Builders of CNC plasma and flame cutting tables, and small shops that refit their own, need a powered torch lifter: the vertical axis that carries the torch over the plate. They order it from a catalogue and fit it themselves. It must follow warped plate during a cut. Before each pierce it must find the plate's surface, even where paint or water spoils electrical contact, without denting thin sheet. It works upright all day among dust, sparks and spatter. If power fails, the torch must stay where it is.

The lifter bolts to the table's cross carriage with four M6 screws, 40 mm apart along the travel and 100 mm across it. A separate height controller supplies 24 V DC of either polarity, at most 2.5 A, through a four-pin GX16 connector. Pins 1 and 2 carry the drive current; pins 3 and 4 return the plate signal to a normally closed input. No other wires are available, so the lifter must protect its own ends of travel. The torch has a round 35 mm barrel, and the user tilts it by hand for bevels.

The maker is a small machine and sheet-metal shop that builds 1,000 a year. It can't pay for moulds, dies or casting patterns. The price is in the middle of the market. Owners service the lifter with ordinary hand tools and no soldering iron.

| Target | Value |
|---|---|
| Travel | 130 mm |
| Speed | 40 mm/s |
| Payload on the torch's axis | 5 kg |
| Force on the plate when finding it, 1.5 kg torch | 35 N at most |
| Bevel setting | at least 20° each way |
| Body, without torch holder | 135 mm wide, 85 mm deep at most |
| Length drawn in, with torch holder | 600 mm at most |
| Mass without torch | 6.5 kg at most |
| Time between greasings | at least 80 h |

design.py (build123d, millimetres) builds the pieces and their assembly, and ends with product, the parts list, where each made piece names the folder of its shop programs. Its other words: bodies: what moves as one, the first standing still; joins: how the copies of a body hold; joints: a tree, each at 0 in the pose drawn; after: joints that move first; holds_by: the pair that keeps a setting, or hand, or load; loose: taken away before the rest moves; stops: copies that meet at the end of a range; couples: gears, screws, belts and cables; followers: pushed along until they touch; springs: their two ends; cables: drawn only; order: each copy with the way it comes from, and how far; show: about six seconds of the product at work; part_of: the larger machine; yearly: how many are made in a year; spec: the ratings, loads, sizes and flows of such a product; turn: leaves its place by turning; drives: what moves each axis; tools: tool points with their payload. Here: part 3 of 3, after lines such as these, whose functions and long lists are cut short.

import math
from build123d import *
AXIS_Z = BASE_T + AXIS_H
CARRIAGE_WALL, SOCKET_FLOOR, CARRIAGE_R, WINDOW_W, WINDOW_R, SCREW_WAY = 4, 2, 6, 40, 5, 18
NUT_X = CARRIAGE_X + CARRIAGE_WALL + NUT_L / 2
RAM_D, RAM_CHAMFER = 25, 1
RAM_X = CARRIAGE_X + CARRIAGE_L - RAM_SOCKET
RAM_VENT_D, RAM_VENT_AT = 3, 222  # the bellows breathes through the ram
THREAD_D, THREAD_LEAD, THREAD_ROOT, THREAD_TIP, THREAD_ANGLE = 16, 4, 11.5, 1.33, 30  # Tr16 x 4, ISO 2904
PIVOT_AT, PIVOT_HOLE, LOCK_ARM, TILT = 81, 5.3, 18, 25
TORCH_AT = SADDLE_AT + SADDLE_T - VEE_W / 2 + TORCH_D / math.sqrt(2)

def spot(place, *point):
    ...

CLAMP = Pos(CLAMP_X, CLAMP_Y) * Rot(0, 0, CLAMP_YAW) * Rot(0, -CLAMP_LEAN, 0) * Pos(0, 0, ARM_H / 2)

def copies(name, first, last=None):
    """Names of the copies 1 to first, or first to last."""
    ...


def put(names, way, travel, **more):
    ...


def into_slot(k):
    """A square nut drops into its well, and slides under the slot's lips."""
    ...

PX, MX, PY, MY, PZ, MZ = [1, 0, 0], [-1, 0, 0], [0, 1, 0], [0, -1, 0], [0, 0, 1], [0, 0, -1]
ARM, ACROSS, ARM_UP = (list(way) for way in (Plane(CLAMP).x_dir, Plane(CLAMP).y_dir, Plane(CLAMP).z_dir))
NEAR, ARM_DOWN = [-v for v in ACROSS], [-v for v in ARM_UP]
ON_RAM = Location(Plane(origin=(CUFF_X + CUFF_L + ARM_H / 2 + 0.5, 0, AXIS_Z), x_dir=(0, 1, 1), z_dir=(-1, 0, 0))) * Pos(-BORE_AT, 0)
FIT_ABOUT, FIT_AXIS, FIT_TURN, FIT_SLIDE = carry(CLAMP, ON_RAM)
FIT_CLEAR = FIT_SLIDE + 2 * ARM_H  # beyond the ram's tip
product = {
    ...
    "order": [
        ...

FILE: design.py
        {"group": "carriage", "steps": [
            {"put": ["Carriage-1"]},
            put(copies("Ball bush", 2), PX, 60),
            put(copies("Bush circlip", 2), MX, 10),
            put(copies("Bush circlip", 3, 4), PX, 10),
            put("Ram-1", PX, 25),
            put(copies("Ram screw", 2), PZ, 12),
            put("Ram plug-1", PX, 12),
            put("@nut", PZ, 55),
            put("Lead screw-1", MX, 176, lead=THREAD_LEAD, at=[NUT_X, 0, AXIS_Z]),
            into_slot(3),
            put(["Signal switch-1", "Signal switch terminals-1", "Signal switch lever-1"], PZ, 15),
            put(copies("Switch screw", 5, 6), PZ, 20),
            put("Clip spacer-1", MZ, 10),
            put("Cable clip-4", MZ, 10),  # both of the flat cable's clips come on it
            put("Spacer screw-1", MZ, 20)]},
        {"group": "slide", "steps": [
            {"put": ["Ram plate-1"]},
            put("Ram bush-1", MX, 60),
            put(copies("Flange screw", 4), MX, 20),
            put(copies("Guide shaft", 2), MX, 10),
            put(copies("Spring washer", 2), PX, 10),
            put(copies("Shaft screw", 2), PX, 20),
            put(copies("Stop pad", 2), MX, 220),
            put("@carriage", MX, 345),
            put(copies("Stop pad", 3, 4), MX, 40),
            put("Bearing block-1", MX, 45),
            *[put([f"Bearing inner ring-{k}", f"Bearing outer ring-{k}"], MX, 45) for k in (2, 1)],
            put("Bearing circlip-1", MX, 25),
            put("Bearing spacer-1", MX, 25),
            put("Lock nut-1", MX, 25)]},
        put("@slide", PZ, 20),
        put(copies("Frame screw", 8), MZ, 20),
        put("Cable clip-3", PY, 40),
        put("Clip screw-3", PZ, 55),
        put("Signal plug-1", PZ, 10),
        {"group": "motor plate", "steps": [
            {"put": ["Motor plate-1"]},
            put("Cable gland-1", PX, 12),
            put(["Socket shell-1", "Socket insert-1", "Socket pins-1"], PX, 25),
            put("Socket nut-1", MX, 15)]},
        put("@motor plate", PZ, 70),
        put(copies("Frame screw", 9, 11), MZ, 20),
        put("Supply plug-1", PZ, 12),
        {"group": "drive", "steps": [
            {"put": ["Gearhead-1", "Motor-1", "Motor cap-1", "Output shaft-1"]},
            put("Coupling-1", PX, 20),
            put("Coupling screw-1", PZ, 12),
            put("Coupling screw-2", PY, 12)]},
        put("@drive", MX, 35),
        put(copies("Motor screw", 4), MX, 90),
        put("Coupling screw-3", PZ, 12),
        put("Coupling screw-4", PY, 12),
        put("Motor plug-1", PZ, 12),  # its contacts click in once the cable is through the gland
        put("Neck clip-1", PX, 115),
        put("Bellows-1", PX, 120),
        put("Cuff clip-1", PX, 55),
        put("Side felt-1", MY, 10),
        put("Side felt-2", PY, 10),
        put(copies("End felt", 2), PZ, 75),
        put("Cover-1", PZ, 75),
        put(copies("Cover screw", 4), MY, 10),
        put(copies("Cover screw", 5, 8), PY, 10),
        put(["Plug body-1", "Plug ring-1", "Plug insert-1"], MX, 20),
        {"group": "clamp", "steps": [
            {"put": ["Collar-1"]},
            put("Pinch screw-1", NEAR, 40),
            put("Knuckle-1", ACROSS, 30),
            put(copies("Tilt screw", 2), NEAR, 25),
            put("Saddle-1", ARM, 15),
            put("Swivel screw-1", ACROSS, 15),
            put("Swivel screw-2", ARM_DOWN, 15),
            put("Saddle strap-1", ARM, 10),
            put(copies("Strap screw", 4), ARM, 45)]},
        put("@clamp", PZ, 50),
    ],
    "show": [
        {"move": {"clamp.slide": FIT_CLEAR}, "seconds": 0.5},
        {"move": {"clamp.turn": FIT_TURN}, "seconds": 0.5},
        {"move": {"clamp.slide": FIT_SLIDE}, "seconds": 0.3},
        {"move": {"tilt": TILT, "swivel": 45}, "seconds": 0.4},
        {"move": {"tilt": 0, "swivel": 0}, "seconds": 0.4},
        {"move": {"lift": 123}, "seconds": 3.1, "steady": True},
        {"move": {"lift": 129, "float": 6}, "seconds": 0.2, "steady": True},
        {"move": {"lift": 123, "float": 0}, "seconds": 0.2, "steady": True},
        {"move": {"lift": 117}, "seconds": 0.3},
        {"move": {"lift": 121.5}, "seconds": 0.3},
        {"move": {"lift": 60}, "seconds": 1.6, "steady": True},
    ],
    "spec": {
        "size": [500, None, 75],
        "grams": 5500,
        "volts": 24,
        "watts": 34,
        # The bellows breathes through the ram's vent and the 1 mm ring between ram and screw.
        "flows": [{"of": "air", "bar": 0, "in": [RAM_X + RAM_VENT_AT, 0, AXIS_Z + RAM_D / 2 - 1], "out": [RAM_X - 1, 0, AXIS_Z + SCREW_WAY / 2 - 0.5], "bore": 1}],
        # On the torch's axis, first the payload, then the peak thrust if the torch is driven onto the plate: on the clamp, and on the ram with the clamp fitted.
        "loads": [{"on": "Saddle-1", "newtons": 50, "way": ARM_DOWN, "at": spot(CLAMP, TORCH_AT, 0, 0)},
                  {"on": "Saddle-1", "newtons": 270, "way": ARM_UP, "at": spot(CLAMP, TORCH_AT, 0, 0)},
                  {"on": "Ram-1", "newtons": 50, "way": PX, "at": spot(ON_RAM, TORCH_AT, 0, 0)},
                  {"on": "Ram-1", "newtons": 270, "way": MX, "at": spot(ON_RAM, TORCH_AT, 0, 0)}],
    },
}
